**Hand-over after the visit to the mould makers**

They polish steel mould inserts by hand, wet, all day. The dust and vibration are wearing people out, and two of their polishers retire this year. They and their sister plants want an enclosed robot cell: a six-axis arm that polishes with a motor spindle inside a guard, with its own controls and mist extraction. We would build 12 a year.

**The work**
- Inserts are up to 180 mm across and 10 kg, with a 12 mm foot flange. One person loads them by hand, lifting no higher than 1.25 m, through a clear gap of at least 900 x 400 mm.
- Tools have 12 mm shanks and run at up to 16,000 rpm. They press with up to 80 N in any direction.
- The arm must carry 25 kg on a flange to ISO 9409-1-50-4-M6, for later tools.
- The operator watches the tool from outside.

**The place**
- Floor space is 3.5 m wide and 2.9 m deep while working. Service doors may swing beyond it. The ceiling is at 2.9 m.
- The whole cell may weigh 1.6 t at most. The floor is concrete and can be drilled.
- The room reaches 35 °C, with abrasive dust in the air.
- Supply is 400 V three-phase from a 32 A socket, 13.5 kW at most, and dry air at 6 bar.

**Safety and upkeep**
- The loading door works by itself, opens within 3 s and meets ISO 14120.
- The air inside is changed at least once a minute.
- A failed motor in the arm's three big joints should come out without taking the arm apart.

**Our side**
We are a fabrication shop with a small machine hall. We have no stamping presses or moulding machines, and two fitters assemble each cell.

The designer's answer:

**What the arm must bear**

1. **Load cases.** There are two.
   - Carrying: 25 kg, with its centre up to 200 mm from the wrist's bend axis and 100 mm off the flange's axis.
   - Polishing: 80 N at the tool, with an 8 kg head.

**Fitting the cell into 3.5 x 2.9 m under 2.9 m**

2. **The arm carries the tool, and the insert stays put.** If the arm held the insert, it would need a gripper that takes every flange size up to 180 mm. On a table, two toe clamps take the common 12 mm flange. The table is a 560 mm aluminium plate with M8 holes every 50 mm.

3. **The loading door lifts.** Two hinged leaves of 500 mm would bring the depth to 3.01 m. A lift door stays inside the 2,570 mm portal.

4. **Console, extractor and chiller share a strip beside the guard.** The extractor's 768 mm drum on the roof would end at 3.09 m. Behind the guard it would bring the depth to about 3.0 m.

5. **Glazing is 4 mm polycarbonate.** The 21 panes cover 21 m² and weigh 100 kg. In 8 mm glass they would weigh 420 kg and put a 1.4 t cell over its limit. Screws of 4.8 mm in 8 mm holes let the panes grow with heat.

**An arm that lives in spray**

6. **Motors sit inside the castings.** A shoulder motor on the outside would reach 376 mm from the arm's middle, with its plugs in the wet. Inside, the covers end at about 226 mm.

7. **Shoulder and elbow are forks.** The right side holds a cycloidal reducer. The left side holds an open ring that carries the bearing. The shoulder motor is 168 mm across its corners and passes a 172 mm bore; the elbow's is 146 mm and passes 150 mm.

8. **Wrist motors sit back in the forearm.** Belts of 190 and 275 mm between centres drive the last two axes, which keeps the wrist slim.

9. **Torque per axis.** Link masses are estimates: upper arm 51 kg, elbow 29, forearm 16, wrist 5.

| Axis | Needed, N m | Rated, N m | Motor x ratio, before losses |
|---|---|---|---|
| J1 | acceleration, and 80 x 1.77 = 142 in polishing | 700, peak 1,900 | 7 x 127 = 890 |
| J2 | 9.81 x (51 x 0.31 + 29 x 0.72 + 16 x 1.05 + 5 x 1.37 + 25 x 1.59) = 982 | 1,000 | 9.5 x 141 = 1,340 |
| J3 | 9.81 x (29 x 0.10 + 16 x 0.43 + 5 x 0.75 + 25 x 0.97) = 371 | 412 | 4.8 x 105 = 504 |
| J4, J5 | 25 x 9.81 x √(0.2² + 0.1²) = 55 on each | 65, 63 | 93, 102 |
| J6 | 80 x 0.267 + 7 for the head + 30 x 0.078 for its lines = 31 | 33 | 1.27 x 35 = 44 |

   J1 turns about 140 kg m² at full stretch, its motor's rotor included, so 1,900 N m reaches 205°/s in about 0.3 s. Twelve M12 screws hold the shoulder reducer's carrier with 3,800 N m, against a 2,500 N m peak.

10. **The links up to the forearm are sand-cast A356 on a cast-iron base.** Wooden patterns suit 12 a year. Walls are 7 to 9 mm with 1.5° of draft. The upper arm's trunk has a section modulus of roughly 300 cm³, so 2,500 N m gives 8 MPa. Castable walls set the sections, not strength.

11. **The waist has a hard stop.** A lug meets a 40 mm steel pin 195 mm from the axis. The drive's peak gives 1,900 / 0.195 = 9.7 kN. At 82 mm above the pin's support that is 130 MPa. A crash bends the pin, which is then renewed.

12. **Cables run inside.** They rise through the waist and lie in a two-turn coil in each stub ring. About 1 m of cable shares the shoulder's 120° either way. The spindle's lines leave under the forearm, where a spring retractor takes up 360 mm. A clamp on the flange takes their pull ahead of the load cell.

**Pressing gently, and keeping the mess in**

13. **Tool head.** A six-component load cell lets the controller regulate the force. The 2.2 kW spindle has an ER20 collet for 12 mm shanks and is water-cooled from the chiller.

14. **Wet side.** A stainless tray with 8 mm polycarbonate screens drains through a filter into a stainless tank. The extractor moves 1,250 m³/h from a guard of about 11 m³.

**A door that may touch somebody**

15. **Balanced and weak.** Two 5.2 kg weights inside the posts balance the door. A 25 mm air cylinder at 2 bar pushes with 98 N. Unbalanced, the door would weigh about 103 N, more than that push. About 21 kg moves at 0.5 m/s, which is 2.6 J; at 1 m/s it would be 10.5 J. ISO 14120 allows 150 N and 10 J to a door whose sensing edge sends it back.

**Drives in a 35 °C room**

16. **Console cooling.** Losses are about 630 W. The walls pass 25 W/K and 150 m³/h of filtered air another 50, so the inside runs 8.4 K warmer. The fan blows in low, past the drives. The braking resistor hangs outside.

**Making**
- Arm's base, links up to the forearm, and covers: sand cast, machined on their seats, painted.
- Wrist, and housings, flanges, plates and rings of the joints: turned, milled or laser cut. Waist pinion and the J4 gear pair: hobbed.
- Guard, stands and table frame: sawn tube and flat bar, drilled in jigs, welded, powder coated. The 6.35 mm post walls take M6 threads directly.
- Console, panels, tray and tank: laser cut, bent, welded.
- Panes and screens: routed.
- Bought: servos, reducers, bearings, seals, spindle, load cell, cylinder, guide rail, locks, pump, filter, extractor, chiller, electrics.

**Assembly**
1. Bolt the base to its floor plate; fit waist motor, reducer, stop pin and turret.
2. Lower the upper arm between the cheeks. Push in reducer and ring from outside, then the motor through the ring.
3. Repeat at the elbow, which already holds the J4 drive.
4. Add forearm, wrist, belts and harness. Press the dowels into the loose forearm and tool flanges, so that no press force reaches a bearing.
5. Fit load cell and spindle.
6. Stand the posts and hang the door; set table, tank and tool stand; add walls, service gate, extractor and roof.
7. Fit the console's intake fan before rolling the console up to the guard.

**Check against the brief**
- Floor space 3.5 x 2.9 m: met, 3.06 x 2.56 m over feet, handles and the console's air filter. Ceiling: met in use, 2.57 m. The door and its 842 mm weights enter the portal from above, which takes up to 3.4 m, so the portal must be fitted out lying down or in a higher hall.
- Mass 1.6 t: estimated 1.4 t, to be weighed.
- Loading gap: met, about 980 mm wide beside the door's cylinder, and 465 mm high between splash screen and raised door.
- Lift 1.25 m: met at 1.13 m. The front screen stands 327 mm above the sill, so every insert goes over it. It is set down 474 mm below the screen's rim and 490 mm behind the guard's face; that one person can do so with 10 kg isn't shown. The reach must be worked out, and the screen made to fold if it is too far.
- Insert 180 mm, 10 kg: met; clamp screws 100 mm from its centre clear it.
- 25 kg: to be tested at full stretch. The sum leaves only 2% in hand at J2, and it rests on estimated masses. The parts must be weighed before release; past 1,000 N m, J2 needs a larger reducer. 80 N: J6 has 7% in hand on an estimated head, which must be weighed too, and lightened if it fails.
- Flange: met in its threads, pin, 31.5 mm recess and 63 mm outside. Its body is 80 mm across, over which a tool that centres on the standard's 63 mm would not fit, so the front 9 mm are turned down to 63 mm. The clamp for the spindle's lines sits there, and comes off with the polishing head. 12 mm shanks and 16,000 rpm: met.
- Operator's view: met, through clean panes; in spray and grit the door's pane may need a wash nozzle, which a trial must settle.
- Door: 1.6 s at full speed; time, force and energy to be tested. ISO 14120 also asks that its 4 mm pane hold a thrown tool. The 56 mm disc's rim runs at 47 m/s, and that impact is still to be worked out.
- Air change: to be tested with the duct; the extractor's rating gives nearly two a minute.
- Supply: 22 A behind a 25 A breaker suits the socket. The units' ratings add up to 13.5 kW before losses, so losses would take it over the limit if all ran at full load together. The controller therefore holds the servo amplifier to 6 kW from the mains, out of its 8. With the other units' 5.5 kW that makes 11.5 kW, and leaves 2 kW for their losses; to be tested. The units' measured inputs settle the cap before the first cell is handed over, and it costs the arm some acceleration. Air at 6 bar: met, as door and purge take 2.
- 35 °C: to be tested. Filter mats that lose a third of their flow bring the console's air to 46 °C, and blocked ones to 60 °C, so a thermostat must stop the drives; a hotter room needs a cooling unit. The motors' heat inside the closed castings must be calculated.
- Abrasive dust: gaskets, lip seals and filter mats face it; their life is open until a trial sets when they are changed.
- Motor change: to be tested at shoulder and elbow, where the arm is propped and the harness must first be drawn out of the ring that the motor passes; missed at the waist, where the arm must come off. Before the base's pattern is made, the 120 x 124 mm window behind its connectors, which would pass the 110 mm motor, must grow down or sideways until a key reaches the motor's screws, and leave the stop pin's beam above it whole. How far, and what it costs the base in stiffness, is still open.
- 12 a year: the tooling suits it, with wooden patterns and no dies; the two fitters' hours are to be tested on the first cell.

Other weak spots:
- The arm reaches 1,445 mm, but the right wall is 780 mm from its axis. Only the controller's safe zones keep it off the panes. At full stretch J1 needs 27° to stop from full speed, so how far ahead they brake must be fixed before release.
- The upper arm's soundness depends on its risers and chills, so the first casting is to be X-rayed.
- Tools are changed by hand from the service gate.

The model below has neither the larger window in its base nor the console's thermostat yet.

design.py (build123d, millimetres) builds the pieces and their assembly, and ends with product, the parts list, where each made piece names the folder of its shop programs. Its other words: bodies: what moves as one, the first standing still; joins: how the copies of a body hold; joints: a tree, each at 0 in the pose drawn; after: joints that move first; stops: copies that meet at the end of a range; couples: gears, screws, belts and cables; cables: drawn only; order: each copy with the way it comes from, and how far; show: about six seconds of the product at work; stands: false if it is held, hung or bolted down; mounted: what a wall, door or bench holds; beside: lies by the product; yearly: how many are made in a year; spec: the ratings, loads, sizes and flows of such a product; drives: what moves each axis; tools: tool points with their payload; unit: two parts of one bought reducer or screw; tolerances: datums, sizes and fits that matter, by piece. Part 1 of 8:

FILE: design.py
"""Enclosed robotic polishing cell: a six-axis arm with a motor spindle, in a glazed guard with a lift door, and its console, extractor and chiller."""

import functools
import math
from bisect import bisect
from collections import defaultdict, namedtuple
from contextlib import contextmanager
from itertools import accumulate

from build123d import *


# ---------------------------------------------------------------- sizes: fasteners
PITCH = {3: 0.5, 4: 0.7, 5: 0.8, 6: 1, 8: 1.25, 10: 1.5, 12: 1.75, 16: 2}
CLEAR = {3: 3.4, 4: 4.5, 5: 5.5, 6: 6.6, 8: 9, 10: 11, 12: 13.5, 16: 17.5}
HEAD = {3: 5.5, 4: 7, 5: 8.5, 6: 10, 8: 13, 10: 16, 12: 18, 16: 24}  # ISO 4762
SOCKET = {3: 2.5, 4: 3, 5: 4, 6: 5, 8: 6, 10: 8, 12: 10, 16: 14}
BUTTON = {3: (5.7, 1.65), 4: (7.6, 2.2), 5: (9.5, 2.75), 6: (10.5, 3.3), 8: (14, 4.4)}  # ISO 7380: head across, high
NUT = {4: (7, 3.2), 5: (8, 4.7), 6: (10, 5.2), 8: (13, 6.8), 10: (16, 8.4)}  # ISO 4032: across flats, high
LOCK_NUT_HIGH = {5: 6.2, 6: 7}  # ISO 7040, with its nylon ring
STUD_COLLAR, STUD_LONG = (7.5, 1), 12  # ISO 13918 weld stud M6: across, high; length
CLINCH_STUD, EARTH_STUD, LOCK_WASHER = (6, 18), (6, 12), (6.4, 11, 0.7)  # thread, long; DIN 6797: bore, across, thick
WASHER = {5: (5.3, 15, 1.2), 6: (6.4, 18, 1.6), 8: (8.4, 24, 2)}  # ISO 7093: bore, across, thick
Bolts = namedtuple("Bolts", "pcd n m start", defaults=[0])  # a bolt circle: diameter, count, thread, first angle
GROOVE = {1.5: (1.984, 1.15), 2: (2.381, 1.6), 3: (3.969, 2.3)}  # for an O-ring's cord: wide, deep
GREASE_PLUG, MARK = (8, 8), (2.5, 2)  # thread, long; the pair of drilled marks that line up at a joint's zero: across, deep

# ---------------------------------------------------------------- sizes: the arm
# Each link has its origin on its joint, X forward, Y to the arm's left, Z up.
ARM_AT = (195, 1500)
SHOULDER_OUT, SHOULDER_UP = 75, 650
UPPER_ARM = 620
ROLL_OFFSET = 120
FOREARM = 740
FLANGE_OUT = 100
POSE = {"J1": -16.5, "J2": 21, "J3": 4.5, "J4": -37, "J5": -29.5, "J6": 33}  # from the upright arm with its forearm level
# J3 and J5 go as far as the links' shapes let them.
RANGE = {"J1": (-170, 170), "J2": (-100, 140), "J3": (-200, 70), "J4": (-200, 200), "J5": (-130, 130), "J6": (-270, 270)}
DRAFT = 1.5
STOCK, PRINT = 3, 30  # left on a casting for machining; how far a core runs on past its opening

Servo = namedtuple("Servo", "frame corner stack brake cap spigot flange bolts shaft reach key rotor")
WAIST_SERVO = Servo(110, 146, 130, 45, 20, 95, 12, Bolts(130, 4, 8, 45), 19, 32, 6, 60)
SHOULDER_SERVO = Servo(130, 168, 120, 40, 20, 110, 12, Bolts(145, 4, 8, 45), 24, 40, 8, 72)
ELBOW_SERVO = Servo(110, 146, 80, 35, 18, 95, 12, Bolts(130, 4, 8, 45), 19, 32, 6, 60)
WRIST_SERVO = Servo(60, 80, 74, 30, 22, 50, 6, Bolts(70, 4, 5, 45), 14, 26, 5, 32)
KEY_HIGH = {3: 1.2, 5: 2, 6: 2.5, 8: 3}  # DIN 6885 keys: width, height over the shaft
SERVO_RINGS = {110: (120, 1.5), 95: (100, 2), 50: (53, 1.5)}  # the O-ring under a flange, by its spigot: bore, cord

Cycloid = namedtuple("Cycloid", "od flange body inward outward carrier case_bolts carrier_bolts pin seat ratio")
# The carriers' screws, at 45 and 31 kN, grip with 3,800 and 1,700 N m, over one and a half times their joints' peak torque; a dowel clocks each carrier.
SHOULDER_GEAR = Cycloid(208, 18, 170, 33, 38, 140, Bolts(190, 16, 8, 11.25), Bolts(96, 12, 12, 15), Bolts(122, 1, 8, 90), 12, 141)
ELBOW_GEAR = Cycloid(159, 15, 130, 27, 32, 106, Bolts(146, 16, 6, 11.25), Bolts(74, 10, 10, 18), Bolts(90, 1, 8, 72), 11, 105)
CARRIER_RING, CARRIER_PIN_LONG = (48, 2), 30  # the O-ring and the dowel between a carrier and its motor plate
PILOT, SHAFT_PROUD = 3, 2  # depth of a spigot in its recess; how far a shaft stands out of its motor plate
PLAY, BEARING_FIT, TUBE_FIT = 0.1, 0.02, 0.09  # on the diameter: off a spigot; tight on a pressed bearing, loose on a bonded one; tight on a pressed tube
GASKET, GASKET_SET = 1, 0.8  # flat rubber under each lid and cover: free, and squeezed by a fifth
HARNESS, HARNESS_CLAMP, HARNESS_SCREWS = (46, 24), (72, 16), [(-30, 0), (30, 0)]  # a clamp's window, foot and screws
BASE_CLAMP, CLAMP_RISE, LINK_CLAMP = (-51, 43), 17, (35, 30)  # the base's clamp: how far up, and how far out its window; the forks' clamps; the links' clamps: between their screws, and out
CHEEK_CLAMP, EAR_CLAMP, CLAMP_TILT, ELBOW_CLAMP = 137, 120, 12, (14, 20)  # the forks' clamps: below their joints, and tilted; the elbow's clamp on its lid
COIL_R, COIL_TURNS = 52, 2  # the harness winds and unwinds in each stub ring

# base and waist
FOOT, FOOT_THICK, FOOT_BOLTS = 308, 25, Bolts(360, 4, 16, 45)
BASE_D, BASE_TOP, BASE_WALL, BASE_MOUTH = 296, 278, 7, 226
BASE_BACK, BASE_BOX, BASE_BOX_TOP = -235, 170, 235  # connector box
BASE_WINDOW, BASE_WINDOW_UP = (120, 124), 125
PLUG_FLANGE, PLUG_HOLE, PLUG_SCREWS = (44, 140), (35, 112), (32, 130)  # heavy-duty connector, size 24 B
BASE_RIBS = range(-120, 121, 24)
BASE_PINS = Bolts(262, 2, 8, 67.5)
BASE_JACKS = Bolts(330, 4, 8, 36)  # levelling threads
WAIST_BOLTS, WAIST_GRIP = Bolts(262, 8, 10), 27
WAIST_HOUSING, WAIST_FLOOR, WAIST_PILOT = 40, 12, 206
WAIST_MODULE, WAIST_TEETH, WAIST_RATIO = 2, (18, 62), 36.75
WAIST_OFFSET = WAIST_MODULE * sum(WAIST_TEETH) / 2
WAIST_SEAT = BASE_TOP + WAIST_HOUSING
WAIST_CASE_BOLTS, WAIST_CARRIER_BOLTS = Bolts(232, 12, 8, 15), Bolts(96, 10, 12, 18)  # ten M12 at 45 kN grip with 3,200 N m
WAIST_OD, WAIST_FLANGE, WAIST_HIGH, WAIST_CARRIER = 250, 22, 66, 150
WAIST_TUBE, PINION_WAY, BACKLASH = 50, 44, 0.1
WAIST_SEAL, WAIST_RING, WAIST_PORTS = (WAIST_TUBE, 72, 8), (213, 2), (120, 300)  # lip seal on the tube, O-ring under the case, and the grease ports' angles
WAIST_PIN, TURRET_RING = Bolts(134, 1, 8), (122, 62, 9.53)  # the turret's dowel; the steel ring under its screws: across, bore, thick
# The waist's stop is a pin of ductile steel behind the base, which a lug on the turret meets at 171 degrees. It bears the drive's 1,900 N m at 130 MPa;
# in a crash it bends at 2,400 N m, takes 1,300 J in 12 degrees of the waist, and is renewed.
STOP_OUT, STOP_PIN, STOP_SLEEVE = 195, (40, 200, 322), (30, 30)  # from the axis; the pin: across, foot, shoulder; its sleeve: bore, long
STOP_BOSS, STOP_SCREW_UP = (134, 190, 255), 220  # the beam in the base that holds it: wide, underside, top
STOP_LUG, LUG_FLANK, LUG_BACKING = (20, 208, 323), 15, (132, 120)  # the lug: wide at the pin, tip, underside; the metal behind it: from, wide

# turret: rows of (z, x from, x to, half width, fullness)
TURRET_ROWS = [(310, -151, 151, 151, 2), (345, -153, 160, 159, 2.2), (400, -146, 190, 184, 3), (460, -126, 200, 190, 3.7), (530, -84, 202, 191, 4.2), (585, -36, 184, 190, 4.2), (630, 0, 150, 186, 4)]
TURRET_FOOT, TURRET_WALL, TURRET_FLOOR, SADDLE = 320, 9, 24, 470
CHEEK = ((SHOULDER_OUT, SHOULDER_UP, 135), (SHOULDER_OUT, 525, 72))  # two circles: x, z, radius
CHEEK_GAP, CHEEK_FACE, CHEEK_SEAT, CHEEK_COVER = 143, 196, 170, 26
RIM, COVER_WALL = 14, 5
COVER_RIBS, COVER_RIB = range(0, 360, 45), (9, 2)  # angles; wide, high
LID_D, LID_HOLE, LID_BOLTS, LID_THICK = 160, 124, Bolts(144, 6, 5, 30), 3.04

# upper arm: rows of (z, x from, x to, half width, fullness)
UPPER_ROWS = [(20, -118, 116, 112, 4), (100, -122, 104, 114, 4), (190, -126, 86, 104, 3.6), (270, -132, 82, 106, 3.4), (340, -138, 90, 124, 3.4), (410, -138, 104, 144, 3.6), (490, -130, 110, 152, 4), (560, -102, 92, 153, 4), (610, -70, 70, 150, 4)]
UPPER_WALL, BARREL_D, BARREL_BORE, BARREL_END, BARREL_PLATE = 8, 260, 190, 140, 16
TRUNK_WAY, TRUNK_WAY_AT = (188, 170, 40), -9  # the opening from the barrel into the trunk, centred on the trunk so that its rim is even
SHOULDER_PLATE_BOLTS = Bolts(226, 12, 8, 15)
EAR = ((0, UPPER_ARM, 116), (0, 500, 62))
EAR_GAP, EAR_FACE, EAR_SEAT, EAR_COVER, CROTCH, CROTCH_SLOPE = 115, 158, 136, 20, 330, 7
HATCH_UP, HATCH, HATCH_FACE = 225, (104, 140), -138  # battery hatch
Stub = namedtuple("Stub", "d bore bolts")  # an open ring carries a joint's left side; the joint's motor goes in and out through its bore
SHOULDER_STUB, ELBOW_STUB = Stub(190, 172, Bolts(216, 6, 6)), Stub(160, 150, Bolts(182, 6, 6))
STUB_WALL, STUB_LONG, STUB_FLANGE, STUB_SEAT, STUB_HUB = 18, 50, 7, 27, 34  # the fork's wall; the ring and its flange
STUB_BEARING, STUB_SEAL = (26, 13), (30, 12)  # how much larger than the ring, and how wide

# elbow: rows of (x, z from, z to, half width, fullness)
ELBOW_ROWS = [(-132, -22, 142, 82, 2.4), (-70, -62, 178, 92, 3), (10, -84, 214, 96, 3.6), (80, -58, 222, 98, 3.4), (150, -4, 223, 101, 2.6), (190, 15, 222, 102, 2.1), (215, 18, 222, 102, 2)]
ELBOW_WALL, ELBOW_D, ELBOW_BORE, ELBOW_END, ELBOW_PLATE = 7, 208, 156, 112, 12
ELBOW_PLATE_BOLTS = Bolts(182, 12, 6, 15)
ELBOW_BACK, ELBOW_LID_UP, ELBOW_FACE = -120, 60, 205
FLANK, FLANK_FACET = [(-5, 126), (100, 86), (170, 125), (170, 160), (120, 188), (-5, 188)], ((103, 160), (86, 190))  # the raised panel on each flank, in XZ; its upper facet, in YZ
ROLL_D, ROLL_SPIGOT, ROLL_ROOM, ROLL_BOLTS, ROLL_GRIP = 204, 168, 128, Bolts(186, 8, 6, 22.5), 20
ROLL_SEAT, ROLL_MOTOR_FACE, ROLL_MOTOR_TURN, ROLL_END = 215, 146, -60, 235
ROLL_MODULE, ROLL_TEETH, ROLL_RATIO = 1.5, (26, 38), 50
ROLL_CENTRES = ROLL_MODULE * sum(ROLL_TEETH) / 2
ROLL_OD, ROLL_FLANGE, ROLL_BODY, ROLL_DEPTH, ROLL_OUT, ROLL_OUT_D, ROLL_BORE, ROLL_IN = 147, 11, 115, 32.5, 25, 97, 36, 39.5  # hollow strain wave unit 32
ROLL_CASE_BOLTS, ROLL_OUT_BOLTS, ROLL_IN_BOLTS = Bolts(132, 12, 5), Bolts(72, 12, 5), Bolts(45, 6, 4)
ROLL_TUBE, PINION_ROOM = 30, 32
ROLL_SEAL, ROLL_LIP = (ROLL_TUBE, 40, 7), (152, 163, 6)  # lip seals on the tube and against the forearm's flange: bore, across, wide
ROLL_CASE_RING, ROLL_OUT_RING, ROLL_PORTS, ROLL_PIN = (120, 1.5), (53, 1.5), Bolts(90, 2, 8, 30), Bolts(72, 1, 6, 15)
ROLL_PIN_SEAT, ROLL_PIN_PROUD = ROLL_PIN.m - 0.02, 6  # the dowel is tight in the forearm's flange, and stands out into the reducer's H7 hole

# forearm: rows of (x, z from, z to, half width, fullness)
FOREARM_ROWS = [(240, -102, 102, 102, 2), (268, -101, 101, 100, 2.1), (315, -90, 90, 86, 2.8), (365, -78, 78, 72, 4), (410, -66, 66, 64, 4.5)]
FOREARM_ROOT, FOREARM_BORE, FOREARM_BOLTS, FOREARM_WALL = 250, 150, Bolts(176, 8, 6, 22.5), 7
FOREARM_SIDE = ((355, 0, 74), (FOREARM, 0, 60))
FORK_GAP, FORK_SEAT, FORK_FACE, FORK_COVER, FORK_BORE, FORK_POCKET = 48, 58, 74, 15, 85, 55
WEB, WEB_COVER = ((614, 70), (664, 12)), 1.52  # the wedge between the fork's cheeks: x, z of its slope
WEB_WAY, WEB_FOAM, WEB_FOAM_SET = 84, 1, 0.7  # the opening under the cover; its foam, free and squeezed
BEND_BELT, TWIST_BELT = 190, 275  # between the pulleys' axes
FORK_LID = ((420, 0, 69), (FOREARM, 0, 59))
FORK_BLISTER, BLISTER_HIGH = ((430, 0, 64), (575, 0, 60)), 19  # the cover swells over the motors' pulleys
FORK_SCREWS = [(x, side * z) for x, z in ((415, 62), (540, 59), (668, 52)) for side in (-1, 1)]
NOSE_SCREWS, NOSE_BOSS = [(FOREARM + 34, side * 49) for side in (-1, 1)], 12  # they hold down the cover's round end
MOTOR_PLATE, MOTOR_SLOTS, MOTOR_PLATE_THICK = (76, 100), (52, 84), 7.94
BELT_SLACK, SLOT_WIDE = 9, 5.8  # the slots' travel, which lets a belt over its pulleys' flanges, and their width
SERVICE_AT, SERVICE_D, SERVICE_WALL = (597, -30), 25, (-66.2, -58)  # where the spindle's lines leave the forearm's underside
RETRACTOR, RETRACTOR_Z, RETRACTOR_WALL = (350, 626, 102), (-106, -82), 2  # under the forearm: from, to, wide; bottom and top
RETRACTOR_SCREWS, RETRACTOR_FOOT = [(x, y) for x in (400, 520) for y in (-58, 58)], (11, 17)  # its feet: across, high
BUNDLE, LOOP_R, LOOP_AT = 19, 34, 440  # the spindle's five lines together; their loop in the retractor, and its middle
PULLEY_TEETH, BELT_PITCH, BELT_WIDE, PULLEY_WIDE, PULLEY_AT = 24, 5, 9, 13, 71

# wrist and tool head
WRIST_R, WRIST_HALF, WRIST_NOSE, WRIST_FACE = 56, 46, 90, 58
BEND_OD, BEND_OUT_D, BEND_OUT, BEND_RATIO = 107, 70, 34, 80
BEND_CASE_BOLTS, BEND_OUT_BOLTS = Bolts(96, 8, 5, 22.5), Bolts(56, 8, 5, 22.5)
TRUNNION_D, TRUNNION_BOLTS, TRUNNION_SEAT, TRUNNION_BEARING = 84, Bolts(74, 6, 4, 30), 38, (55, 72, 9)
TRUNNION_SEAL, TRUNNION_RING, TWIST_RING, CROSS_KEY = (60, 72, 8), (40, 1.5), (62, 2), (3, 10)
CROSS_SHAFT, CROSS_BEARING, GEAR_ROOM, GEAR_FLOOR = 10, (10, 26, 8), 40, 18.5
MITRE_MODULE, MITRE_TEETH, MITRE_BACK = 1.5, 20, 30
TWIST_LONG, TWIST_PILOT, TWIST_OUT_D, TWIST_RATIO = 30, 56, 64, 35
TWIST_CASE_BOLTS, TWIST_OUT_BOLTS = Bolts(78, 6, 5), Bolts(50, 4, 5, 22.5)
TWIST_PIN, LINE_OUT = Bolts(50, 1, 6, 90), 78  # the flange's dowel; how far out the clamp for the spindle's lines stands
TWIST_PIN_SEAT, TWIST_PIN_PROUD = TWIST_PIN.m - 0.01, 5  # that dowel is tight in the flange, and stands out into the reducer's H7 hole
TOOL_BOLTS, TOOL_RECESS, TOOL_PIN, TOOL_RIM, FLANGE_D = Bolts(50, 4, 6, 45), 31.5, 6, 63, 80  # ISO 9409-1-50-4-M6, and the flange's body behind it
CELL_D, CELL_LONG, CELL_BOLTS = 88, 24, [(x, y) for x in (-32, 32) for y in (-12, 12)]
HEAD_PLATE, CLAMP_ASIDE, CLAMP_FEET = (84, 116, 9.53), 70, [(-18, 0), (18, 0)]
SPINDLE_D, SPINDLE_OUT, CLAMP_WIDE, CLAMP_D = 88, 59, 38.1, 106
SPINDLE_BACK, SPINDLE_NOSE, TOOL_FACE, TOOL_SHANK = -106, 166, 174, 12
COLLET_NUT, COLLET_THREAD, JACKET_SCREW = (34, 19), (25, 12), 40  # ER20: across and long, M25 x 1.5
COLLET_LONG, SHANK_LONG, BAR_HOLE = 31.5, 30, (8.2, 128)  # a bar of 8 through nose and shaft holds against the spanner: across, along
BATTERY_BOARD, BATTERY_BOARD_HOLES, BATTERY_PLUG = (92, 58), [(x, y) for x in (-41, 41) for y in (-24, 24)], (-38, 0)
CELL_HOLDER, CELL_HOLDER_PEGS = (32, -4), [(-2.75, -6), (-49.23, 6)]  # Keystone 2460, from its plus pin

# ---------------------------------------------------------------- sizes: the guard
Tube = namedtuple("Tube", "w h wall corner", defaults=[0])  # the corner's radius is 1.5 walls unless it is given
POST, BEAM, FRAME = Tube(50.8, 50.8, 6.35, 7), Tube(50.8, 50.8, 3.2), Tube(34.925, 19.05, 1.5)  # a post's wall is one thread deep
SHEET, PLATE, BRACKET, PANE, TAPE, GLAZE = 1.9, 6.35, 4.76, 4, 1, 32  # GLAZE: how far a pane laps its frame
ROOF_GLAZE, TAPE_IN = 10, 3  # the lap on a roof bar, beside its bolts; from the opening's edge to the tape
PANE_SCREW, PANE_SCREW_HEAD, PANE_PILOT, PANE_HOLE = (4.8, 16), (15, 3.5), 3.8, 8  # the wide holes let a pane grow with the heat
RAIL_SCREW_COUNT = {"Front": 1, "Right": 3, "Rear": 2, "Gate": 2, "Left rear": 2, "Left front": 4, "Door": 4, "Roof": 3}  # along a pane's upper and lower edge
STILE_SCREW_PITCH = {"Wall": 400, "Door": 300}  # three along each upright edge
SIDE, DEPTH, PORTAL = 975, 2400, 525  # to the posts' middles
RIGHT_POST, LEFT_POST = 1200, 1660
GUARD_HIGH, FRAME_LOW, POST_FOOT, LUG = 2300, 112, 150, 15.875
FRAME_BOLTS = (215, 1130, 2197)
GATE_PLAY, GATE_DROP, GATE_HINGES, GATE_LUGS, GATE_LOCK_UP = 6, 8, (400, 2000), (470, 1564), 1198  # the service gate in the right rear bay
HINGE, HINGE_OUT, HINGE_SCREWS = (64, 80, 5), 8, [(-18, -25), (-18, 25)]  # wide, high, thick; its axis off the face; in the fixed leaf
GATE_LOCK, GATE_LOCK_SCREWS, GATE_HANDLE_OUT, GATE_OPEN = (44, 170, 36), [(0, -70), (0, 70)], 60, 178.14  # open, the handle meets the next frame
ROOF_FRONT, ROOF_DEEP, ROOF_BOLTS = 26, 1200, 250
PORTAL_TOP, PORTAL_LAP, HEADER_TOP = 2466, 18, 2568
PULLEY_BOX, ROPE_PULLEY, ROPE_PULLEY_UP = Tube(152.4, 57.15, 2), 94, 2517
ROPE_ASIDE = 4  # a pulley's groove stands toward the door, midway between the rope's two ends
BOX_PLAY = 2  # at each end of the header, for the weldments' error
SILL, PANEL_LOW, PANEL_DEEP = 803, 1600, 18
DOOR_WIDE, DOOR_HIGH, DOOR_LOW, DOOR_FRONT, DOOR_LIFT = 990, 775, 1620, -4, 790
EDGE_HIGH, EDGE_WALL, EDGE_CLIP = 25, 2.5, (492, -68)  # the sensing edge under the door and its handle; its lead's clip on the guide's bracket
HANDLE, HANDLE_SCREWS, ROPE_PAD = (160, 25, 26), 120, 9.525
DOOR_SHIELD = (400, 70)  # the pane runs on upward, behind the handle's notch when the door is shut
COUPLING, COUPLING_SCREWS = (30, 110, 8), [(0, -14), (0, 14)]  # it lets the door float on the cylinder's carriage
DOOR_GUIDE, CYLINDER_LOW, CYLINDER_LONG, CYLINDER_AT = 234, 954, 1010, -512
RAIL_LOW, RAIL_LONG, RAIL_PITCH, RAIL_BLOCKS = 874, 1120, 120, 110
WEIGHT_D, WEIGHT_LONG, WEIGHT_TOP, SHOE, SHOE_PLAY = 31.75, 842, 1636, 4, 1.2  # two weights balance the door
DOOR_BORE, DOOR_BAR = 25, 2  # 98 N, and 2.6 J at 0.5 m/s; ISO 14120 allows 150 N and 10 J to a door whose edge sends it back
GUARD_LOCK, GUARD_LOCK_TOP, GUARD_LOCK_SCREWS = (46, 170, 40), 868, [(0, -60), (0, 25)]  # behind the right portal post: wide, high, deep
BOLT, BOLT_THROW, BOLT_GAP = (12, 26), 18, 4  # the lock's bolt, which crosses the door's travel: across, long; between lock and target
LOCK_PAD, TARGET_SCREWS = (76.2, 25.4, 9.525), [(-12, 0), (26, 0)]  # on the back of the door's corner
SLEEVES = {"Roof sleeve": (6, 10, 35), "Cradle sleeve": (6, 10, 25), "Screen sleeve": (5, 8, 8)}  # they carry a screw's force across a tube or a screen: thread, across, long
LAMP_AT, LAMP_LOW, LAMP_LONG, LAMP_CLIPS = (-926, 42), 914, 1198, (1019, 1995)
DUCT_D, DUCT_AT, DUCT_PLATE = 180, (2215, 2130), (286, 326)

# ---------------------------------------------------------------- sizes: table, tank and tool stand
FLOOR_PLATE, FLOOR_PLATE_THICK = (400, 500), 38.1
BED, BED_AT, BED_BEAM, BED_PLATE = (872, 960), (504, 565), Tube(50.8, 76.2, 6.35), 19.05
LEG, BEARER, BEARER_LONG = Tube(57.15, 57.15, 3.2), Tube(57.15, 25.4, 3.2), 1240
LEGS_X, LEGS_Y = (110, 885), (125, 700)
TRAY, TRAY_AT, TRAY_LOW, TRAY_HIGH = (1290, 750), (275, 465), 610, 65
SCREEN_LOW, SCREEN_TOPS = 640, {"Front": 1130, "Side": 1030, "Rear": 1030}
SCREEN_THICK, SCREEN_STRIP, SCREEN_PITCH = 8, (630, 32, 3.04), 190  # steel strips hold each screen's foot to the tray: long, high, thick; between their screws
TABLE_D, TABLE_THICK, TABLE_GRID, TABLE_GRIP, TABLE_HUB = 560, 19.05, 50, 7, (140, 25)
HUB_RING, SPIGOT = (80, 3), (25.4, 1.6, 45)  # O-ring, and the drain's tube
WORK_AT, WORK_D, SETTER_AT = (-100, 0), 170, (50, 0)  # from the table's middle
TANK, TANK_AT, TANK_HIGH, TANK_FRONT = (842, 1245), (-441, 765), 206, 342
TANK_HATCH, TANK_HATCH_AT, FILLER_D, TANK_DRAIN = (220, 300), (-230, 400), 60, (-200, 17)  # for cleaning, filling and draining
SKID, SKID_OUT, GUIDE_LONG, GUIDE_OUT, GUIDE_FRONT = Tube(44.45, 53.975, 2), 346, 1190, 36, 85
STAND_LEG, STAND_X, STAND_Y, STAND_HIGH = Tube(38.1, 38.1, 2), (-600, -420), (1690, 2130), 775
STAND_TOP, STAND_TOP_AT, RACK_D, RACK_AT = (285, 605, 9.53), (-522, 1957), 200, (-515, 1765)

# ---------------------------------------------------------------- sizes: console, extractor and chiller
CONSOLE_AT, CONSOLE_WIDE, CONSOLE_DEEP, CONSOLE_HIGH, PLINTH, RETURN = 1505, 800, 556, 1810, 215, 25
CASTOR_HIGH, CASTOR_NOTCH, CHASSIS_THICK = 76, (100, 88), 12.7  # the chassis keeps the console upright on a slope of 10 degrees
FRONT_DEEP, TRIM_WIDE, TRIM_TOP = 23, 108, 65
CABINET_DOOR, DRAWER_FRONT, SCREEN_PANEL = (236, 1067), (1076, 1222), (1227, CONSOLE_HIGH)
PIVOT, PIVOT_HOLE, PIVOT_PIN, PIVOT_PLAY = (391, -15), 5.3, (5, 16), 1.5  # the door stands on its lower bracket, with its end play under the upper one
PANEL_LUG, PANEL_LUGS, PANEL_LIFT = 15.875, (386, 1262, 1750), 10  # square; out, lower and upper; the keyholes' length
LOCK_BAR, LOCK_BAR_LOW, DRAWER_STOP, CAM = (12.7, 19.05), 1172, 110, (36, 16, 3)
DRAWER, DRAWER_PLAY, RUNNER, RUNNER_LOW = (746, 400, 42.5), 1.6, Tube(50.8, 25.4, 3), 1079
SHELF_TOP, SHELF_DEEP, SHELF_LIP, SHELF_STUDS = 1292, 386, 34, (60, 340)  # two shelves and their back shut the drawer off from the mains gear
SILL_HIGH, DOOR_SEAL, DOOR_SEAL_SET, SEAL_FRAME = 47, (12, 8), 2.8, 22  # the cabinet's sill; the door's foam: wide, deep, and how far it is squeezed; the frame that backs it
VENT, VENT_HOLE, VENT_BACK, VENT_UP = (255, 14, 20), 224, 180, (400, 1640)  # intake fan and exit filter: square, proud and sunk; their standard cut-out; their places on the left side
INTAKE_FAN = (196, 70, 105)  # bore, motor, deep
RESISTOR_AT, RESISTOR, RESISTOR_GUARD, RESISTOR_FEET, RESISTOR_STUB = (150, 1700), (300, 60, 40), (340, 110, 70), 15, 20  # outside, on the back cover
INLET_FLANGE, INLET_HOLE, INLET_SCREWS = 75, 57, 60  # IEC 60309, 32 A, five poles
PANEL_EARTH, COVER_EARTH = (320, 1335), (235, 390)  # earth studs, under the screen panel's trim and beside the inlet
SCREEN, SCREEN_UP = (528, 330), 1566
PANEL, PANEL_AT, PORT, PORT_AT = (276, 96), (-93, 1345), (118, 64), (192, 1346)
FAN, FANS_AT = (122, 104), [(117, 1697), (408, 1697)]
PENDANT_AT, CLEATS_AT, AIR_FILTER_AT, AIR_INLET_AT = (195, 1225), [(403, 1515), (403, 835)], (430, 665), (271, 667)
PENDANT_INLET, GLAND = (70, 765), 16
MODULES = {"Servo amplifier": (-160, 520, 380, 320, 170), "Spindle inverter": (130, 520, 110, 230, 160), "Line filter": (270, 520, 70, 230, 70),
           "Controller": (-200, 1480, 240, 300, 130), "Power supply": (-220, 970, 200, 100, 50), "Door valve": (290, 320, 90, 50, 40),
           "Dump valve": (60, 300, 50, 50, 40)}
REGULATOR_AT, REGULATOR_SCREWS = (160, 320), [(-30, 0), (30, 0)]
RAIL_UP, DIN_RAIL = 790, 600
RAIL_PARTS = {"Breaker": ([-240], 54, 85, 70), "Contactor": ([-160, -100], 45, 80, 90), "Safety relay": ([0], 45, 100, 115), "Pump starter": ([46], 23, 100, 100),
              "Terminal strip": ([170], 200, 55, 45)}
BRAKE_BOARD, BRAKE_BOARD_AT, BRAKE_BOARD_HOLES = (130, 80), (130, 970), [(x, y) for x in (-60, 0, 60) for y in (-35, 35)]
BRAKE_PLUGS = {"supply": (-26, 31), "commands": (30, 31), "arm": (-30, -31), "wrist": (30, -31)}
ENTRY_AT, ENTRY, ENTRY_STUDS = (-170, 440), (176, 40), [(-102, 0), (102, 0)]  # where the lines leave through the plinth
LINES = {"guard": (-82, 5), "table": (-74, 5), "arm": (-66, 5), "extractor stand": (-58, 5),  # place in the entry frame, diameter; these four are earth wires
         "door down": (-49, 6), "door up": (-40, 6), "guard lock": (-31, 5), "lamp": (-23, 5), "setter": (-15, 5), "pump": (-5, 8),
         "servos": (14, 22), "spindle": (35, 12), "purge": (46, 4), "dresser": (54, 4), "chiller": (65, 9), "extractor": (78, 9)}
COLUMN, COLUMN_AT, COLUMN_TOP = Tube(101.6, 50.8, 3), (1615, 1356), 1672
COLLAR, FLARE, FLARE_HIGH, COLLAR_TOP = Tube(107.95, 57.15, 3), (400, 440), 200, 290
MAST, CRADLE, CRADLE_WIDE, CRADLE_DEEP, CRADLE_LOW, CRADLE_TOP = (1400, 2150), Tube(25.4, 25.4, 1.5), 524, 508, 1735, 2140
DRUM_D, DRUM_AT, DRUM_LEVELS = 444, (1615, 1695), (1715, 2062, 2178, 2483)
CHILLER, CHILLER_AT, CHILLER_SLOPE = (500, 377, 580), (1335, 2165, 20), (150, 105)


# ---------------------------------------------------------------- helpers
UP, DOWN = (Align.CENTER, Align.CENTER, Align.MIN), (Align.CENTER, Align.CENTER, Align.MAX)
CUT, KEEP = Mode.SUBTRACT, Mode.INTERSECT
TURNS = {"+Z": (0, 0, 0), "-Z": (180, 0, 0), "+Y": (-90, 0, 0), "-Y": (90, 0, 0), "+X": (0, 90, 0), "-X": (0, -90, 0)}
HERE = Location()
ALONG_Z = Plane(origin=(0, 0, 0), x_dir=(0, 0, 1), z_dir=(0, 1, 0))


def facing(way, x=0, y=0, z=0):
    """A place whose Z axis points that way."""
    return Pos(x, y, z) * Rot(*TURNS[way])


def ring(face, bolts, z=0):
    return [face * Rot(0, 0, bolts.start + 360 * k / bolts.n) * Pos(bolts.pcd / 2, 0, z) for k in range(bolts.n)]


def spots(face, points, z=0):
    return [face * Pos(x, y, z) for x, y in points]


def each(places, move):
    return [place * move for place in places]


def corners(a, b):
    return [(i * a / 2, j * b / 2) for i in (-1, 1) for j in (-1, 1)]


def block(x0, x1, y0, y1, z0, z1, mode=Mode.ADD, at=HERE):
    with Locations(at * Pos((x0 + x1) / 2, (y0 + y1) / 2, (z0 + z1) / 2)):
        Box(abs(x1 - x0), abs(y1 - y0), abs(z1 - z0), mode=mode)


def rod(d, z0, z1, at=HERE, mode=Mode.ADD):
    with Locations(at * Pos(0, 0, (z0 + z1) / 2)):
        Cylinder(d / 2, abs(z1 - z0), mode=mode)


def holes(places, d, depth, over=0):
    """Holes that go down from each place."""
    with Locations(*[place * Pos(0, 0, over) for place in places]):
        Cylinder(d / 2, depth + over, align=DOWN, mode=CUT)


def tapped(places, m, depth, over=0):
    """Blind threads, drilled three pitches deeper."""
    holes(places, m, depth, over)
    holes(places, round(m - PITCH[m] + 0.01, 1), depth + 3 * PITCH[m])


def sunk(places, m, grip, over):
    """Counterbored holes for cap screws whose heads bear at the places."""
    holes(places, CLEAR[m], grip)
    holes(places, HEAD[m] + 1, 0, over)


def ports(places, through):
    """Threads for grease plugs, drilled through."""
    m, long = GREASE_PLUG
    holes(places, m, long + 2, 1)
    holes(places, round(m - PITCH[m] + 0.01, 1), through)


def marks(*places):
    holes(places, *MARK, 3)


def slab(sketch, z0, z1, at=HERE, mode=Mode.ADD):
    """A sketch, extruded between two heights of a place."""
    add(Solid.extrude((at * Pos(0, 0, z0)) * sketch.face(), Plane(at).z_dir * (z1 - z0)), mode=mode)


def outline(points, r=0):
    with BuildSketch(mode=Mode.PRIVATE) as sketch:
        Polygon(*points, align=None)
        if r:
            fillet(sketch.vertices(), r)
    return sketch.sketch


def oblong(a, b, r=0):
    return outline([(-a / 2, -b / 2), (a / 2, -b / 2), (a / 2, b / 2), (-a / 2, b / 2)], r)


def pear(circles, grow=0):
    """The outline round two circles (x, y, radius)."""
    (a, ra), (b, rb) = [(Vector(x, y), r + grow) for x, y, r in circles]
    along = (b - a).normalized()
    turn = math.degrees(math.acos((ra - rb) / (b - a).length))
    left, right = along.rotate(Axis.Z, turn), along.rotate(Axis.Z, -turn)
    return Face(Wire([Edge.make_three_point_arc(a + left * ra, a - along * ra, a + right * ra), Edge.make_line(a + right * ra, b + right * rb),
                      Edge.make_three_point_arc(b + right * rb, b + along * rb, b + left * rb), Edge.make_line(b + left * rb, a + left * ra)]))


def pad(x0, x1, z0, z1, r):
    """An outline in XZ that can be grown, for drafted()."""
    return lambda grow: Pos((x0 + x1) / 2, (z0 + z1) / 2) * oblong(x1 - x0 + 2 * grow, z1 - z0 + 2 * grow, r + grow)


def drafted(shape, y0, y1, size_at=None):
    """A prism along Y over shape(grow), an outline in XZ, with draft away from y = 0. It has its own size at size_at, or at its far end."""
    far = size_at or max(abs(y0), abs(y1))
    levels = [y0, 0, y1] if y0 < 0 < y1 else [y0, y1]
    return Solid.make_loft([facing("-Y", y=y) * shape((far - abs(y)) * math.tan(math.radians(DRAFT))).face().outer_wire() for y in levels], ruled=True)


def spun(points, at=HERE):
    """A solid of revolution about a place's Z, from (radius, z) points."""
    return at * Solid.revolve(Face(Wire.make_polygon([(r, 0, z) for r, z in points])), 360, Axis.Z)


def groove(o_ring, face=HERE):
    """For an O-ring, down from a face."""
    middle, (wide, deep) = sum(o_ring) / 2, GROOVE[o_ring[1]]
    add(spun([(middle - wide / 2, -deep), (middle + wide / 2, -deep), (middle + wide / 2, 0), (middle - wide / 2, 0)], face), mode=CUT)


def barrel(d, y0, y1, x=0, z=0, size_at=None):
    """A round about Y, with draft away from y = 0."""
    far = size_at or max(-y0, y1)
    return spun([(0, y0), *[(d / 2 + (far - abs(y)) * math.tan(math.radians(DRAFT)), y) for y in (y0, 0, y1)], (0, y1)], facing("+Y", x, 0, z))


def opening(d, z0, across, face):
    """A cored hole from z0 to a face, and a print that is wide enough to form the face itself."""
    return spun([(0, z0), (d / 2, z0), (d / 2, STOCK), (across / 2, STOCK), (across / 2 - 2, PRINT), (0, PRINT + 4)], face)


def trim(face, stock, reach=160):
    """Cuts off what lies beyond a face and its stock."""
    block(-reach, reach, -reach, reach, stock, 60, CUT, face)


def section(x, y0, y1, half, n):
    """A full oval across X, n = 2 an ellipse and 6 nearly square, with draft to both sides of z = 0."""
    y, wide, edges = (y0 + y1) / 2, (y1 - y0) / 2, []
    lean = math.tan(math.radians(DRAFT - 0.3)) * half
    turns = [k * math.pi / 400 for k in range(401)]
    rise = [abs(math.sin(t)) ** (2 / n) if 0 < k < 400 else 0 for k, t in enumerate(turns)]
    for high in (half, -half):
        fine = [Vector(x, y + (wide - lean * r) * math.copysign(abs(math.cos(t)) ** (2 / n), math.cos(t)), high * r) for t, r in zip(turns, rise)]
        run = [0, *accumulate((b - a).length for a, b in zip(fine, fine[1:]))]
        marks = [(bisect(run, s := run[-1] * k / 12) - 1, s) for k in range(1, 12)]
        points = [fine[0], *(fine[i] + (fine[i + 1] - fine[i]) * ((s - run[i]) / (run[i + 1] - run[i])) for i, s in marks), fine[-1]]
        ways = [Vector(0, -lean, way * high).normalized() * (run[-1] / 12) for way in (1, -1)]
        edges.append(Edge.make_spline(points, ways, parameters=list(range(13)), scale=False))
    return Wire(edges)


def even(rows, count=14):
    """Rows at even steps, on curves that pass through the given ones and never overshoot them."""
    steps = [b[0] - a[0] for a, b in zip(rows, rows[1:])]
    rates = [[(v - u) / h for u, v in zip(a, b)] for a, b, h in zip(rows, rows[1:], steps)]
    slopes = [rates[0], *([2 * p * q / (p + q) if p * q > 0 else 0 for p, q in zip(a, b)] for a, b in zip(rates, rates[1:])), rates[-1]]
    out = []
    for i in range(count):
        s, k = i * sum(steps) / (count - 1), 0
        while k < len(steps) - 1 and s > steps[k]:
            s, k = s - steps[k], k + 1
        t, h = s / steps[k], steps[k]
        out.append([(1 + 2 * t) * (1 - t) ** 2 * a + t * (1 - t) ** 2 * h * p + t * t * (3 - 2 * t) * b + t * t * (t - 1) * h * q
                    for a, b, p, q in zip(rows[k], rows[k + 1], slopes[k], slopes[k + 1])])
    return out

def flowing(rows, plane, wall=0):
    """A smooth solid through rows, along the plane's X; with wall, the room inside it."""
    rows = even(rows)
    near = [(rows[max(k - 1, 0)], rows[min(k + 1, len(rows) - 1)]) for k in range(len(rows))]
    inset = [[wall * math.hypot(1, (b[i] - a[i]) / (b[0] - a[0])) for i in (1, 2, 3)] for a, b in near]
    return Solid.make_loft([plane * section(s, low + i, high - j, half - k, n) for (s, low, high, half, n), (i, j, k) in zip(rows, inset)])


def lathe_outline(outside, inside=(), edge=0.5):
    """The half section (radius, z) of a turned piece from its steps (diameter, z from, z to), outer corners chamfered."""
    points = [(d / 2, z) for d, z0, z1 in outside for z in (z0, z1)]
    points += [(d / 2, z) for d, z0, z1 in inside[::-1] for z in (z1, z0)] or [(0, points[-1][1]), (0, points[0][1])]
    out = []
    for a, b, c in zip(points[-1:] + points, points, points[1:] + points[:1]):
        u, v = (Vector(b) - Vector(a)).normalized(), (Vector(c) - Vector(b)).normalized()
        e = min(edge, math.dist(a, b) / 2.5, math.dist(b, c) / 2.5)
        out += [(b[0] - u.X * e, b[1] - u.Y * e), (b[0] + v.X * e, b[1] + v.Y * e)] if u.cross(v).Z > 0 and b[0] else [b]
    return out


def turned(outside, inside=(), edge=0.5, at=HERE):
    add(spun(lathe_outline(outside, inside, edge), at))


def gear_outline(module, teeth):
    """Involute teeth at 20 degrees; a tooth lies on +X."""
    pitch = module * teeth / 2
    base, tip, root = pitch * math.cos(math.radians(20)), pitch + module, pitch - 1.25 * module
    involute = lambda r: math.tan(a := math.acos(min(base / r, 1))) - a
    half = lambda r: (math.pi * module / 2 - BACKLASH) / (2 * pitch) + involute(pitch) - involute(r)
    at = lambda r, angle: Vector(r * math.cos(angle), r * math.sin(angle))
    low, edges = max(base, root), []
    for k in range(teeth):
        mid, step = 2 * math.pi * k / teeth, 2 * math.pi / teeth
        flanks = [[at(r, mid + side * half(r)) for r in (low, (low + tip) / 2 - 0.15 * module, tip)] for side in (-1, 1)]
        edges += [Edge.make_three_point_arc(*flank) for flank in flanks] + [Edge.make_line(flanks[0][2], flanks[1][2])]
        edges += [Edge.make_line(at(root, mid + side * half(low)), at(low, mid + side * half(low))) for side in (-1, 1) if low > root]
        edges.append(Edge.make_line(at(root, mid + half(low)), at(root, mid + step - half(low))))
    return Face(Wire(edges))


def keyway(shaft, key, z0, z1):
    block(0, shaft / 2 + KEY_HIGH[key] + 0.3, -key / 2, key / 2, z0, z1, CUT)


# ---------------------------------------------------------------- standard parts
@functools.cache
def make_cap_screw(m, length):
    with BuildPart() as screw:
        add(spun([(0, -length), (m / 2 - 0.4, -length), (m / 2, 0.4 - length), (m / 2, 0), (HEAD[m] / 2, 0), (HEAD[m] / 2, 0.9 * m), (HEAD[m] / 2 - 0.1 * m, m), (0, m)]))
        with BuildSketch(Plane.XY.offset(m)):
            RegularPolygon(SOCKET[m] / 2, 6, major_radius=False)
        extrude(amount=-0.55 * m, mode=CUT)
    return screw.part


@functools.cache
def make_button_screw(m, length):
    across, high = BUTTON[m]
    with BuildPart() as screw:
        add(spun([(0, -length), (m / 2 - 0.4, -length), (m / 2, 0.4 - length), (m / 2, 0), (across / 2, 0), (across / 2, 0.15 * high), (0.42 * across, 0.55 * high), (0.23 * across, high), (0, high)]))
        with BuildSketch(Plane.XY.offset(high)):
            RegularPolygon(0.31 * m, 6, major_radius=False)
        extrude(amount=-0.55 * high, mode=CUT)
    return screw.part


@functools.cache
def make_set_screw(m, length):
    with BuildPart() as screw:
        turned([(m, -length, 0)], edge=0.4)
        with BuildSketch():
            RegularPolygon(m / 4, 6, major_radius=False)
        extrude(amount=-0.45 * m, mode=CUT)
    return screw.part


@functools.cache
def make_nut(m):
    with BuildPart() as nut:
        with BuildSketch():
            RegularPolygon(NUT[m][0] / 2, 6, major_radius=False)
            Circle(m / 2, mode=CUT)
        extrude(amount=NUT[m][1])
    return nut.part


@functools.cache
def make_lock_nut(m):
    with BuildPart() as nut:
        add(make_nut(m))
        turned([(NUT[m][0] - 0.6, NUT[m][1], LOCK_NUT_HIGH[m])], [(m, NUT[m][1], LOCK_NUT_HIGH[m])])
    return nut.part


def make_weld_stud():
    with BuildPart() as stud:
        turned([(STUD_COLLAR[0], 0, STUD_COLLAR[1]), (6, STUD_COLLAR[1], STUD_LONG)], edge=0.3)
    return stud.part


def make_clinch_stud(d, long):
    """Its head is pressed flush into the sheet's far face, z = 0."""
    with BuildPart() as stud:
        add(spun([(0, 0), (d / 2, 0), (d / 2, long - 0.6), (d / 2 - 0.6, long), (0, long)]))
    return stud.part


def make_ring_terminal():
    """The wire leaves along +X."""
    with BuildPart() as terminal:
        rod(12, 0, 1)
        block(0, 14, -2.5, 2.5, 0, 1)
        rod(6.7, 13, 26.5, facing("+X", z=2.8))
        rod(6.4, 0, 1, mode=CUT)
    return terminal.part


def make_lock_washer():
    """Its teeth are left out"""
    bore, across, thick = LOCK_WASHER
    with BuildPart() as washer:
        turned([(across, 0, thick)], [(bore, 0, thick)], 0.1)
    return washer.part


def make_sleeve(name):
    m, across, long = SLEEVES[name]
    with BuildPart() as sleeve:
        turned([(across, 0, long)], [(CLEAR[m] - 0.2, 0, long)], 0.2)
    return sleeve.part


def gasket(outer, inner, places, m):
    """As cut, before its cover squeezes it."""
    with BuildPart() as seal:
        slab(outer, 0, GASKET)
        slab(inner, 0, GASKET, mode=CUT)
        holes([Pos(0, 0, GASKET) * place for place in places], CLEAR[m], GASKET)
    return seal.part


@functools.cache
def make_washer(m):
    bore, across, thick = WASHER[m]
    with BuildPart() as washer:
        turned([(across, 0, thick)], [(bore, 0, thick)], 0.1)
    return washer.part


@functools.cache
def make_dowel(d, length):
    with BuildPart() as pin:
        turned([(d, 0, length)], edge=0.6)
    return pin.part


@functools.cache
def make_o_ring(bore, cord):
    with BuildPart() as seal:
        Torus((bore + cord) / 2, cord / 2)
    return seal.part


def make_key():
    """DIN 6885 A, along Z; its top is x = 0."""
    wide, long = CROSS_KEY
    with BuildPart() as key:
        with BuildSketch(Plane.YZ):
            SlotOverall(long, wide, rotation=90)
        extrude(amount=-wide)
    return key.part


@functools.cache
def make_inner_ring(bore, od, wide):
    with BuildPart() as inner:
        turned([(bore + 0.32 * (od - bore), 0, wide)], [(bore, 0, wide)], 0.6)
    return inner.part


@functools.cache
def make_outer_ring(bore, od, wide):
    """With its balls and seals."""
    balls, land = bore + 0.32 * (od - bore) + 0.1, od - 0.3 * (od - bore)
    with BuildPart() as outer:
        turned([(od, 0, wide)], [(land, 0, 0.4), (balls, 0.4, wide - 0.4), (land, wide - 0.4, wide)], 0.6)
    return outer.part


# ---------------------------------------------------------------- sheet and tube
def folded(points, t, z0, z1, at=HERE, r=None):
    """A bent strip between two heights of a place. The points follow one of its faces, and the metal lies to their right."""
    r, line = r or t, [Vector(p) for p in points]
    ways = [(b - a).normalized() for a, b in zip(line, line[1:])]
    right = [Vector(u.Y, -u.X) for u in ways]
    sides = []
    for off in (0, t):
        edges, start = [], line[0] + right[0] * off
        for p, u, v, m, n in zip(line[1:], ways, ways[1:], right, right[1:]):
            turn = math.copysign(1, u.cross(v).Z)
            own = r if turn > 0 else r + t
            back = own * math.tan(math.radians(u.get_angle(v)) / 2)
            centre = p - u * back - m * own * turn
            a, b = p - u * back + m * off, p + v * back + n * off
            edges += [Edge.make_line(start, a), Edge.make_three_point_arc(a, centre + ((a + b) / 2 - centre).normalized() * (a - centre).length, b)]
            start = b
        sides += edges + [Edge.make_line(start, line[-1] + right[-1] * off)]
    ends = [Edge.make_line(p, p + n * t) for p, n in ((line[0], right[0]), (line[-1], right[-1]))]
    slab(Face(Wire(sides + ends)), z0, z1, at)


def tray(a, b, t, high_x, high_y):
    """A pan on z = 0, a by b outside. high_x: the height of its two sides that look along X, 0 for none; high_y likewise."""
    x, y = a / 2 - (2 * t + 0.3) * bool(high_x), b / 2 - (2 * t + 0.3) * bool(high_y)
    if high_x:
        folded([(-a / 2 + t, high_x), (-a / 2 + t, t), (a / 2 - t, t), (a / 2 - t, high_x)], t, -y, y, facing("-Y"))
    if high_y:
        folded([(-b / 2 + t, high_y), (-b / 2 + t, t), (b / 2 - t, t), (b / 2 - t, high_y)], t, -x, x, Rot(0, 0, 90) * facing("-Y"))
    if high_x and high_y:  # the sides run on to meet at the corners
        for side in (-1, 1):
            block(side * (a / 2 - t), side * a / 2, t + 0.2 - b / 2, b / 2 - t - 0.2, 3 * t, high_x)
            block(t + 0.2 - a / 2, a / 2 - t - 0.2, side * (b / 2 - t), side * b / 2, 3 * t, high_y)


def corner(size):
    return size.corner or 1.5 * size.wall


def tube(size, z0, z1):
    """A length of hollow section along Z."""
    slab(oblong(size.w, size.h, corner(size)), z0, z1)
    slab(oblong(size.w - 2 * size.wall, size.h - 2 * size.wall, corner(size) - size.wall), z0, z1, mode=CUT)


# ---------------------------------------------------------------- servos and reducers
def servo_section(servo, relief):
    with BuildSketch(mode=Mode.PRIVATE) as sketch:
        Rectangle(servo.frame, servo.frame)
        Circle(servo.corner / 2, mode=KEEP)
        if relief:  # room for the screws' heads and their driver
            with PolarLocations(servo.bolts.pcd / 2 + 6, 4, 45):
                SlotCenterToCenter(12, HEAD[servo.bolts.m] + 2, mode=CUT)
    return sketch.sketch


def make_servo_stator(servo):
    """Frame, windings and bearings. The flange's face is z = 0, the shaft points to +Z."""
    with BuildPart() as stator:
        slab(servo_section(servo, False), -servo.flange, 0)
        slab(servo_section(servo, True), -servo.stack, -servo.flange)
        turned([(servo.spigot - PLAY, -1, PILOT)])
        holes(ring(HERE, servo.bolts), CLEAR[servo.bolts.m], servo.flange)
        rod(servo.rotor + 1, 8 - servo.stack, -servo.flange - 4, mode=CUT)
        rod(servo.shaft + 0.1, -servo.stack, PILOT, mode=CUT)
    return stator.part


def servo_socket(servo):
    """The keyed socket for power and brake; on a wrist motor it takes the encoder's cores too."""
    return facing("+Y", 0, servo.frame / 2, 14 - servo.stack - servo.brake)


def encoder_socket(servo):
    return facing("+Y", 0, 0.35 * servo.frame, -servo.stack - servo.brake - servo.cap / 2)


def keyed_socket(d, deep, place):
    """Round, with a flat."""
    with BuildSketch(mode=Mode.PRIVATE) as mouth:
        Circle(d / 2)
        with Locations((0, 1.5)):
            Rectangle(d, d, mode=KEEP)
    slab(mouth.sketch, -deep, 1, place, CUT)


def make_servo_brake(servo):
    with BuildPart() as brake:
        slab(servo_section(servo, True), -servo.stack - servo.brake, -servo.stack)
        rod(servo.rotor + 5, -servo.stack - 13, -servo.stack - 7, mode=CUT)
        rod(servo.shaft + 0.1, -servo.stack - servo.brake, -servo.stack, mode=CUT)
        keyed_socket(17 if servo is WRIST_SERVO else 23, 6, servo_socket(servo))  # M17 or M23
    return brake.part


def make_servo_encoder(servo):
    back = -servo.stack - servo.brake
    with BuildPart() as cap:
        turned([(0.7 * servo.frame, back - servo.cap, back)], edge=3)
        rod(0.6 * servo.frame, back - 12, back, mode=CUT)
        if servo is not WRIST_SERVO:
            keyed_socket(10, 4, encoder_socket(servo))
    return cap.part


def make_servo_rotor(servo):
    back = -servo.stack - servo.brake
    with BuildPart() as rotor:
        turned([(servo.shaft, back - 8, servo.reach)])
        rod(servo.rotor, 10 - servo.stack, -servo.flange - 6)  # magnets
        rod(servo.rotor + 4, -servo.stack - 12, -servo.stack - 8)  # brake disc
        rod(0.5 * servo.frame, back - 7, back - 5)  # code disc
        block(0, servo.shaft / 2 + KEY_HIGH[servo.key], -servo.key / 2, servo.key / 2, PILOT + 5, servo.reach - 1)
        holes([Pos(0, 0, servo.reach)], 6, 18)
    return rotor.part


def make_cycloid_case(gear):
    """The flange seats on z = 0; the carrier's face looks to -Z."""
    low = 2 * PILOT - gear.inward
    with BuildPart() as case:
        turned([(gear.body - PLAY, low, 0), (gear.od, 0, gear.flange), (gear.body, gear.flange, gear.outward)],
               [(gear.carrier + 0.1, low, -8), (gear.carrier + 16.1, -8, 20), (gear.carrier + 0.1, 20, gear.outward)], 0.8)
        holes(ring(HERE, gear.case_bolts, gear.flange), CLEAR[gear.case_bolts.m], gear.flange)
    return case.part


def carrier_ports(gear, place=HERE):
    """Grease goes in at one and out at the other."""
    return ring(place, Bolts(gear.carrier - 18, 2, GREASE_PLUG[0]), gear.outward)


def make_cycloid_carrier(gear, servo):
    """With its crankshafts, discs and main bearings."""
    with BuildPart() as carrier:
        turned([(gear.carrier - PLAY, -gear.inward, -7.9), (gear.carrier + 16, -7.9, 19.9), (gear.carrier, 19.9, gear.outward)], [(servo.shaft + 12.1, -gear.inward, gear.outward)], 0.8)
        sunk(ring(HERE, gear.carrier_bolts, gear.seat), gear.carrier_bolts.m, gear.seat + gear.inward, gear.outward)
        groove(CARRIER_RING, facing("-Z", z=-gear.inward))
        holes(each(ring(HERE, gear.pin, -gear.inward), facing("-Z")), gear.pin.m, CARRIER_PIN_LONG / 2)
        ports(carrier_ports(gear), 16)
    return carrier.part


def make_cycloid_input(gear, servo):
    """The input gear's sleeve, which reaches over the motor's shaft."""
    end = SHAFT_PROUD + PILOT - gear.inward
    start = end + 8 - servo.reach
    with BuildPart() as sleeve:
        turned([(servo.shaft + 12, start, gear.outward - 2)], [(servo.shaft, start, end), (CLEAR[6], end, end + 15), (12, end + 15, gear.outward - 2)])
        keyway(servo.shaft, servo.key, start, end)
    return sleeve.part


def make_waist_reducer_case():
    with BuildPart() as case:
        turned([(WAIST_PILOT - PLAY, -5, 0), (WAIST_OD, 0, WAIST_FLANGE), (200, WAIST_FLANGE, WAIST_HIGH - 7)],
               [(WAIST_CARRIER + 0.1, -5, 8), (176.1, 8, 48), (WAIST_CARRIER + 0.1, 48, WAIST_HIGH - 7)], 0.8)
        holes(ring(HERE, WAIST_CASE_BOLTS, WAIST_FLANGE), CLEAR[8], WAIST_FLANGE)
        groove(WAIST_RING, facing("-Z"))
    return case.part


def make_waist_reducer_carrier():
    with BuildPart() as carrier:
        turned([(WAIST_CARRIER, -4, 8.1), (176, 8.1, 47.9), (WAIST_CARRIER - PLAY, 47.9, WAIST_HIGH)], [(70.1, -4, 6), (80.1, 6, 14), (70.1, 14, 20), (WAIST_TUBE + 2, 20, WAIST_HIGH)], 0.8)
        holes(ring(HERE, WAIST_CARRIER_BOLTS, WAIST_HIGH), WAIST_CARRIER_BOLTS.m, 22)
        holes(ring(HERE, WAIST_PIN, WAIST_HIGH), WAIST_PIN.m, 14)
        holes([Pos(0, 0, WAIST_HIGH)], *WAIST_SEAL[1:])
    return carrier.part


def make_waist_centre_gear():
    with BuildPart() as gear:
        slab(gear_outline(WAIST_MODULE, WAIST_TEETH[1]), -24, -8)
        turned([(70, -8, 6.1), (80, 6.1, 13.9), (70, 13.9, 19.9)])  # its own bearing
        rod(WAIST_TUBE + 4, -24, 20, mode=CUT)
    return gear.part


def make_roll_reducer_housing():
    with BuildPart() as case:
        turned([(ROLL_BODY - PLAY, -ROLL_DEPTH, 0), (ROLL_OD, 0, ROLL_FLANGE), (ROLL_BODY, ROLL_FLANGE, ROLL_OUT - 4)], [(44.1, -ROLL_DEPTH, 2), (ROLL_OUT_D + 0.1, 2, ROLL_OUT - 4)], 0.8)
        holes(ring(HERE, ROLL_CASE_BOLTS, ROLL_FLANGE), CLEAR[5], ROLL_FLANGE)
        groove(ROLL_CASE_RING, facing("-Z"))
    return case.part


def make_roll_reducer_output():
    with BuildPart() as disc:
        turned([(ROLL_OUT_D - PLAY, 2.1, ROLL_OUT)], [(44.1, 2.1, ROLL_OUT)])
        holes(ring(HERE, ROLL_OUT_BOLTS, ROLL_OUT), 5, 10)
        holes(ring(HERE, ROLL_PIN, ROLL_OUT), ROLL_PIN.m, 8)
        groove(ROLL_OUT_RING, Pos(0, 0, ROLL_OUT))
    return disc.part


def make_roll_wave_generator():
    with BuildPart() as shaft:
        turned([(54, -ROLL_IN, -ROLL_DEPTH - 0.4), (44, -ROLL_DEPTH - 0.4, ROLL_OUT + 1)], [(ROLL_BORE, -ROLL_IN, ROLL_OUT + 1)])
        holes(ring(facing("-Z", z=-ROLL_IN), ROLL_IN_BOLTS), 4, 6)
    return shaft.part


def make_bend_reducer_housing():
    """The flange seats on z = 0; the output looks to -Z."""
    with BuildPart() as case:
        turned([(FORK_BORE - PLAY, 3 - BEND_OUT, 0), (BEND_OD, 0, 8)], [(BEND_OUT_D + 0.1, 3 - BEND_OUT, -14), (62.1, -14, 0), (14.1, 0, 8)])
        holes(ring(HERE, BEND_CASE_BOLTS, 8), CLEAR[5], 8)
    return case.part


def make_bend_reducer_output():
    with BuildPart() as disc:
        turned([(BEND_OUT_D - PLAY, -BEND_OUT, -14.1)])
        holes(ring(facing("-Z", z=-BEND_OUT), BEND_OUT_BOLTS), 5, 10)
    return disc.part


def make_bend_wave_generator():
    end = PULLEY_AT + PULLEY_WIDE - FORK_SEAT
    with BuildPart() as shaft:
        turned([(62, -13.8, -0.1), (14, -0.1, end)])
        block(0, 7 + KEY_HIGH[5], -2.5, 2.5, 10, end - 1)
    return shaft.part


def make_twist_reducer_case():
    with BuildPart() as case:
        turned([(TWIST_PILOT - PLAY, -4, 0), (WRIST_NOSE, 0, TWIST_LONG - 4)], [(CROSS_SHAFT + 0.1, -4, 4), (TWIST_OUT_D + 0.1, 4, TWIST_LONG - 4)], 0.8)
        sunk(ring(HERE, TWIST_CASE_BOLTS, 17), 5, 17, 10)
        groove(TWIST_RING, facing("-Z"))
        marks(Rot(0, 0, 30) * facing("+X", WRIST_NOSE / 2, 0, TWIST_LONG - 8))
    return case.part


def make_twist_reducer_output():
    with BuildPart() as disc:
        turned([(TWIST_OUT_D - PLAY, 4.1, TWIST_LONG)], [(24.1, 4.1, 18), (4, 18, TWIST_LONG)])
        holes(ring(HERE, TWIST_OUT_BOLTS, TWIST_LONG), 5, 10)
        holes(ring(HERE, TWIST_PIN, TWIST_LONG), TWIST_PIN.m, 6)
    return disc.part


KEY_TOP, MITRE_SCREW = CROSS_SHAFT / 2 + KEY_HIGH[CROSS_KEY[0]], 24


def make_twist_reducer_input():
    tip = 13 - WRIST_FACE
    with BuildPart() as shaft:
        turned([(CROSS_SHAFT, tip, 4.2), (24, 4.2, 17.8)])
        add(Pos(KEY_TOP, 0, MITRE_SCREW - WRIST_FACE) * make_key())
    return shaft.part


def make_mitre_gear():
    """The apex of the pitch cone is the origin; a tooth lies on +X."""
    pitch, m = MITRE_MODULE * MITRE_TEETH / 2, MITRE_MODULE
    heel = lambda high, side: Vector(pitch + high * math.sqrt(0.5), side, pitch - high * math.sqrt(0.5))
    gap = [heel(-1.25 * m, -0.33 * m), heel(-1.25 * m, 0.33 * m), heel(0, 0.85 * m), heel(1.3 * m, 1.5 * m), heel(1.3 * m, -1.5 * m), heel(0, -0.85 * m)]
    space = Solid.make_loft([Wire.make_polygon([p * f for p in gap]) for f in (0.6, 1.1)], ruled=True)
    tip, root = heel(m, 0), heel(-2 * m, 0)
    with BuildPart() as gear:
        add(spun([(5, 12), (0.7 * root.X, 12), (0.7 * tip.X, 0.7 * tip.Z), (tip.X, tip.Z), (root.X, root.Z), (12, 18), (12, MITRE_BACK - 1), (7, MITRE_BACK - 1), (7, MITRE_BACK), (5, MITRE_BACK)]))
        add([space.rotate(Axis.Z, 360 * (k + 0.5) / MITRE_TEETH) for k in range(MITRE_TEETH)], mode=CUT)
        keyway(CROSS_SHAFT, CROSS_KEY[0], 0, MITRE_BACK)
        holes([facing("+X", 12, 0, MITRE_SCREW)], 4, 8, 1)
    return gear.part
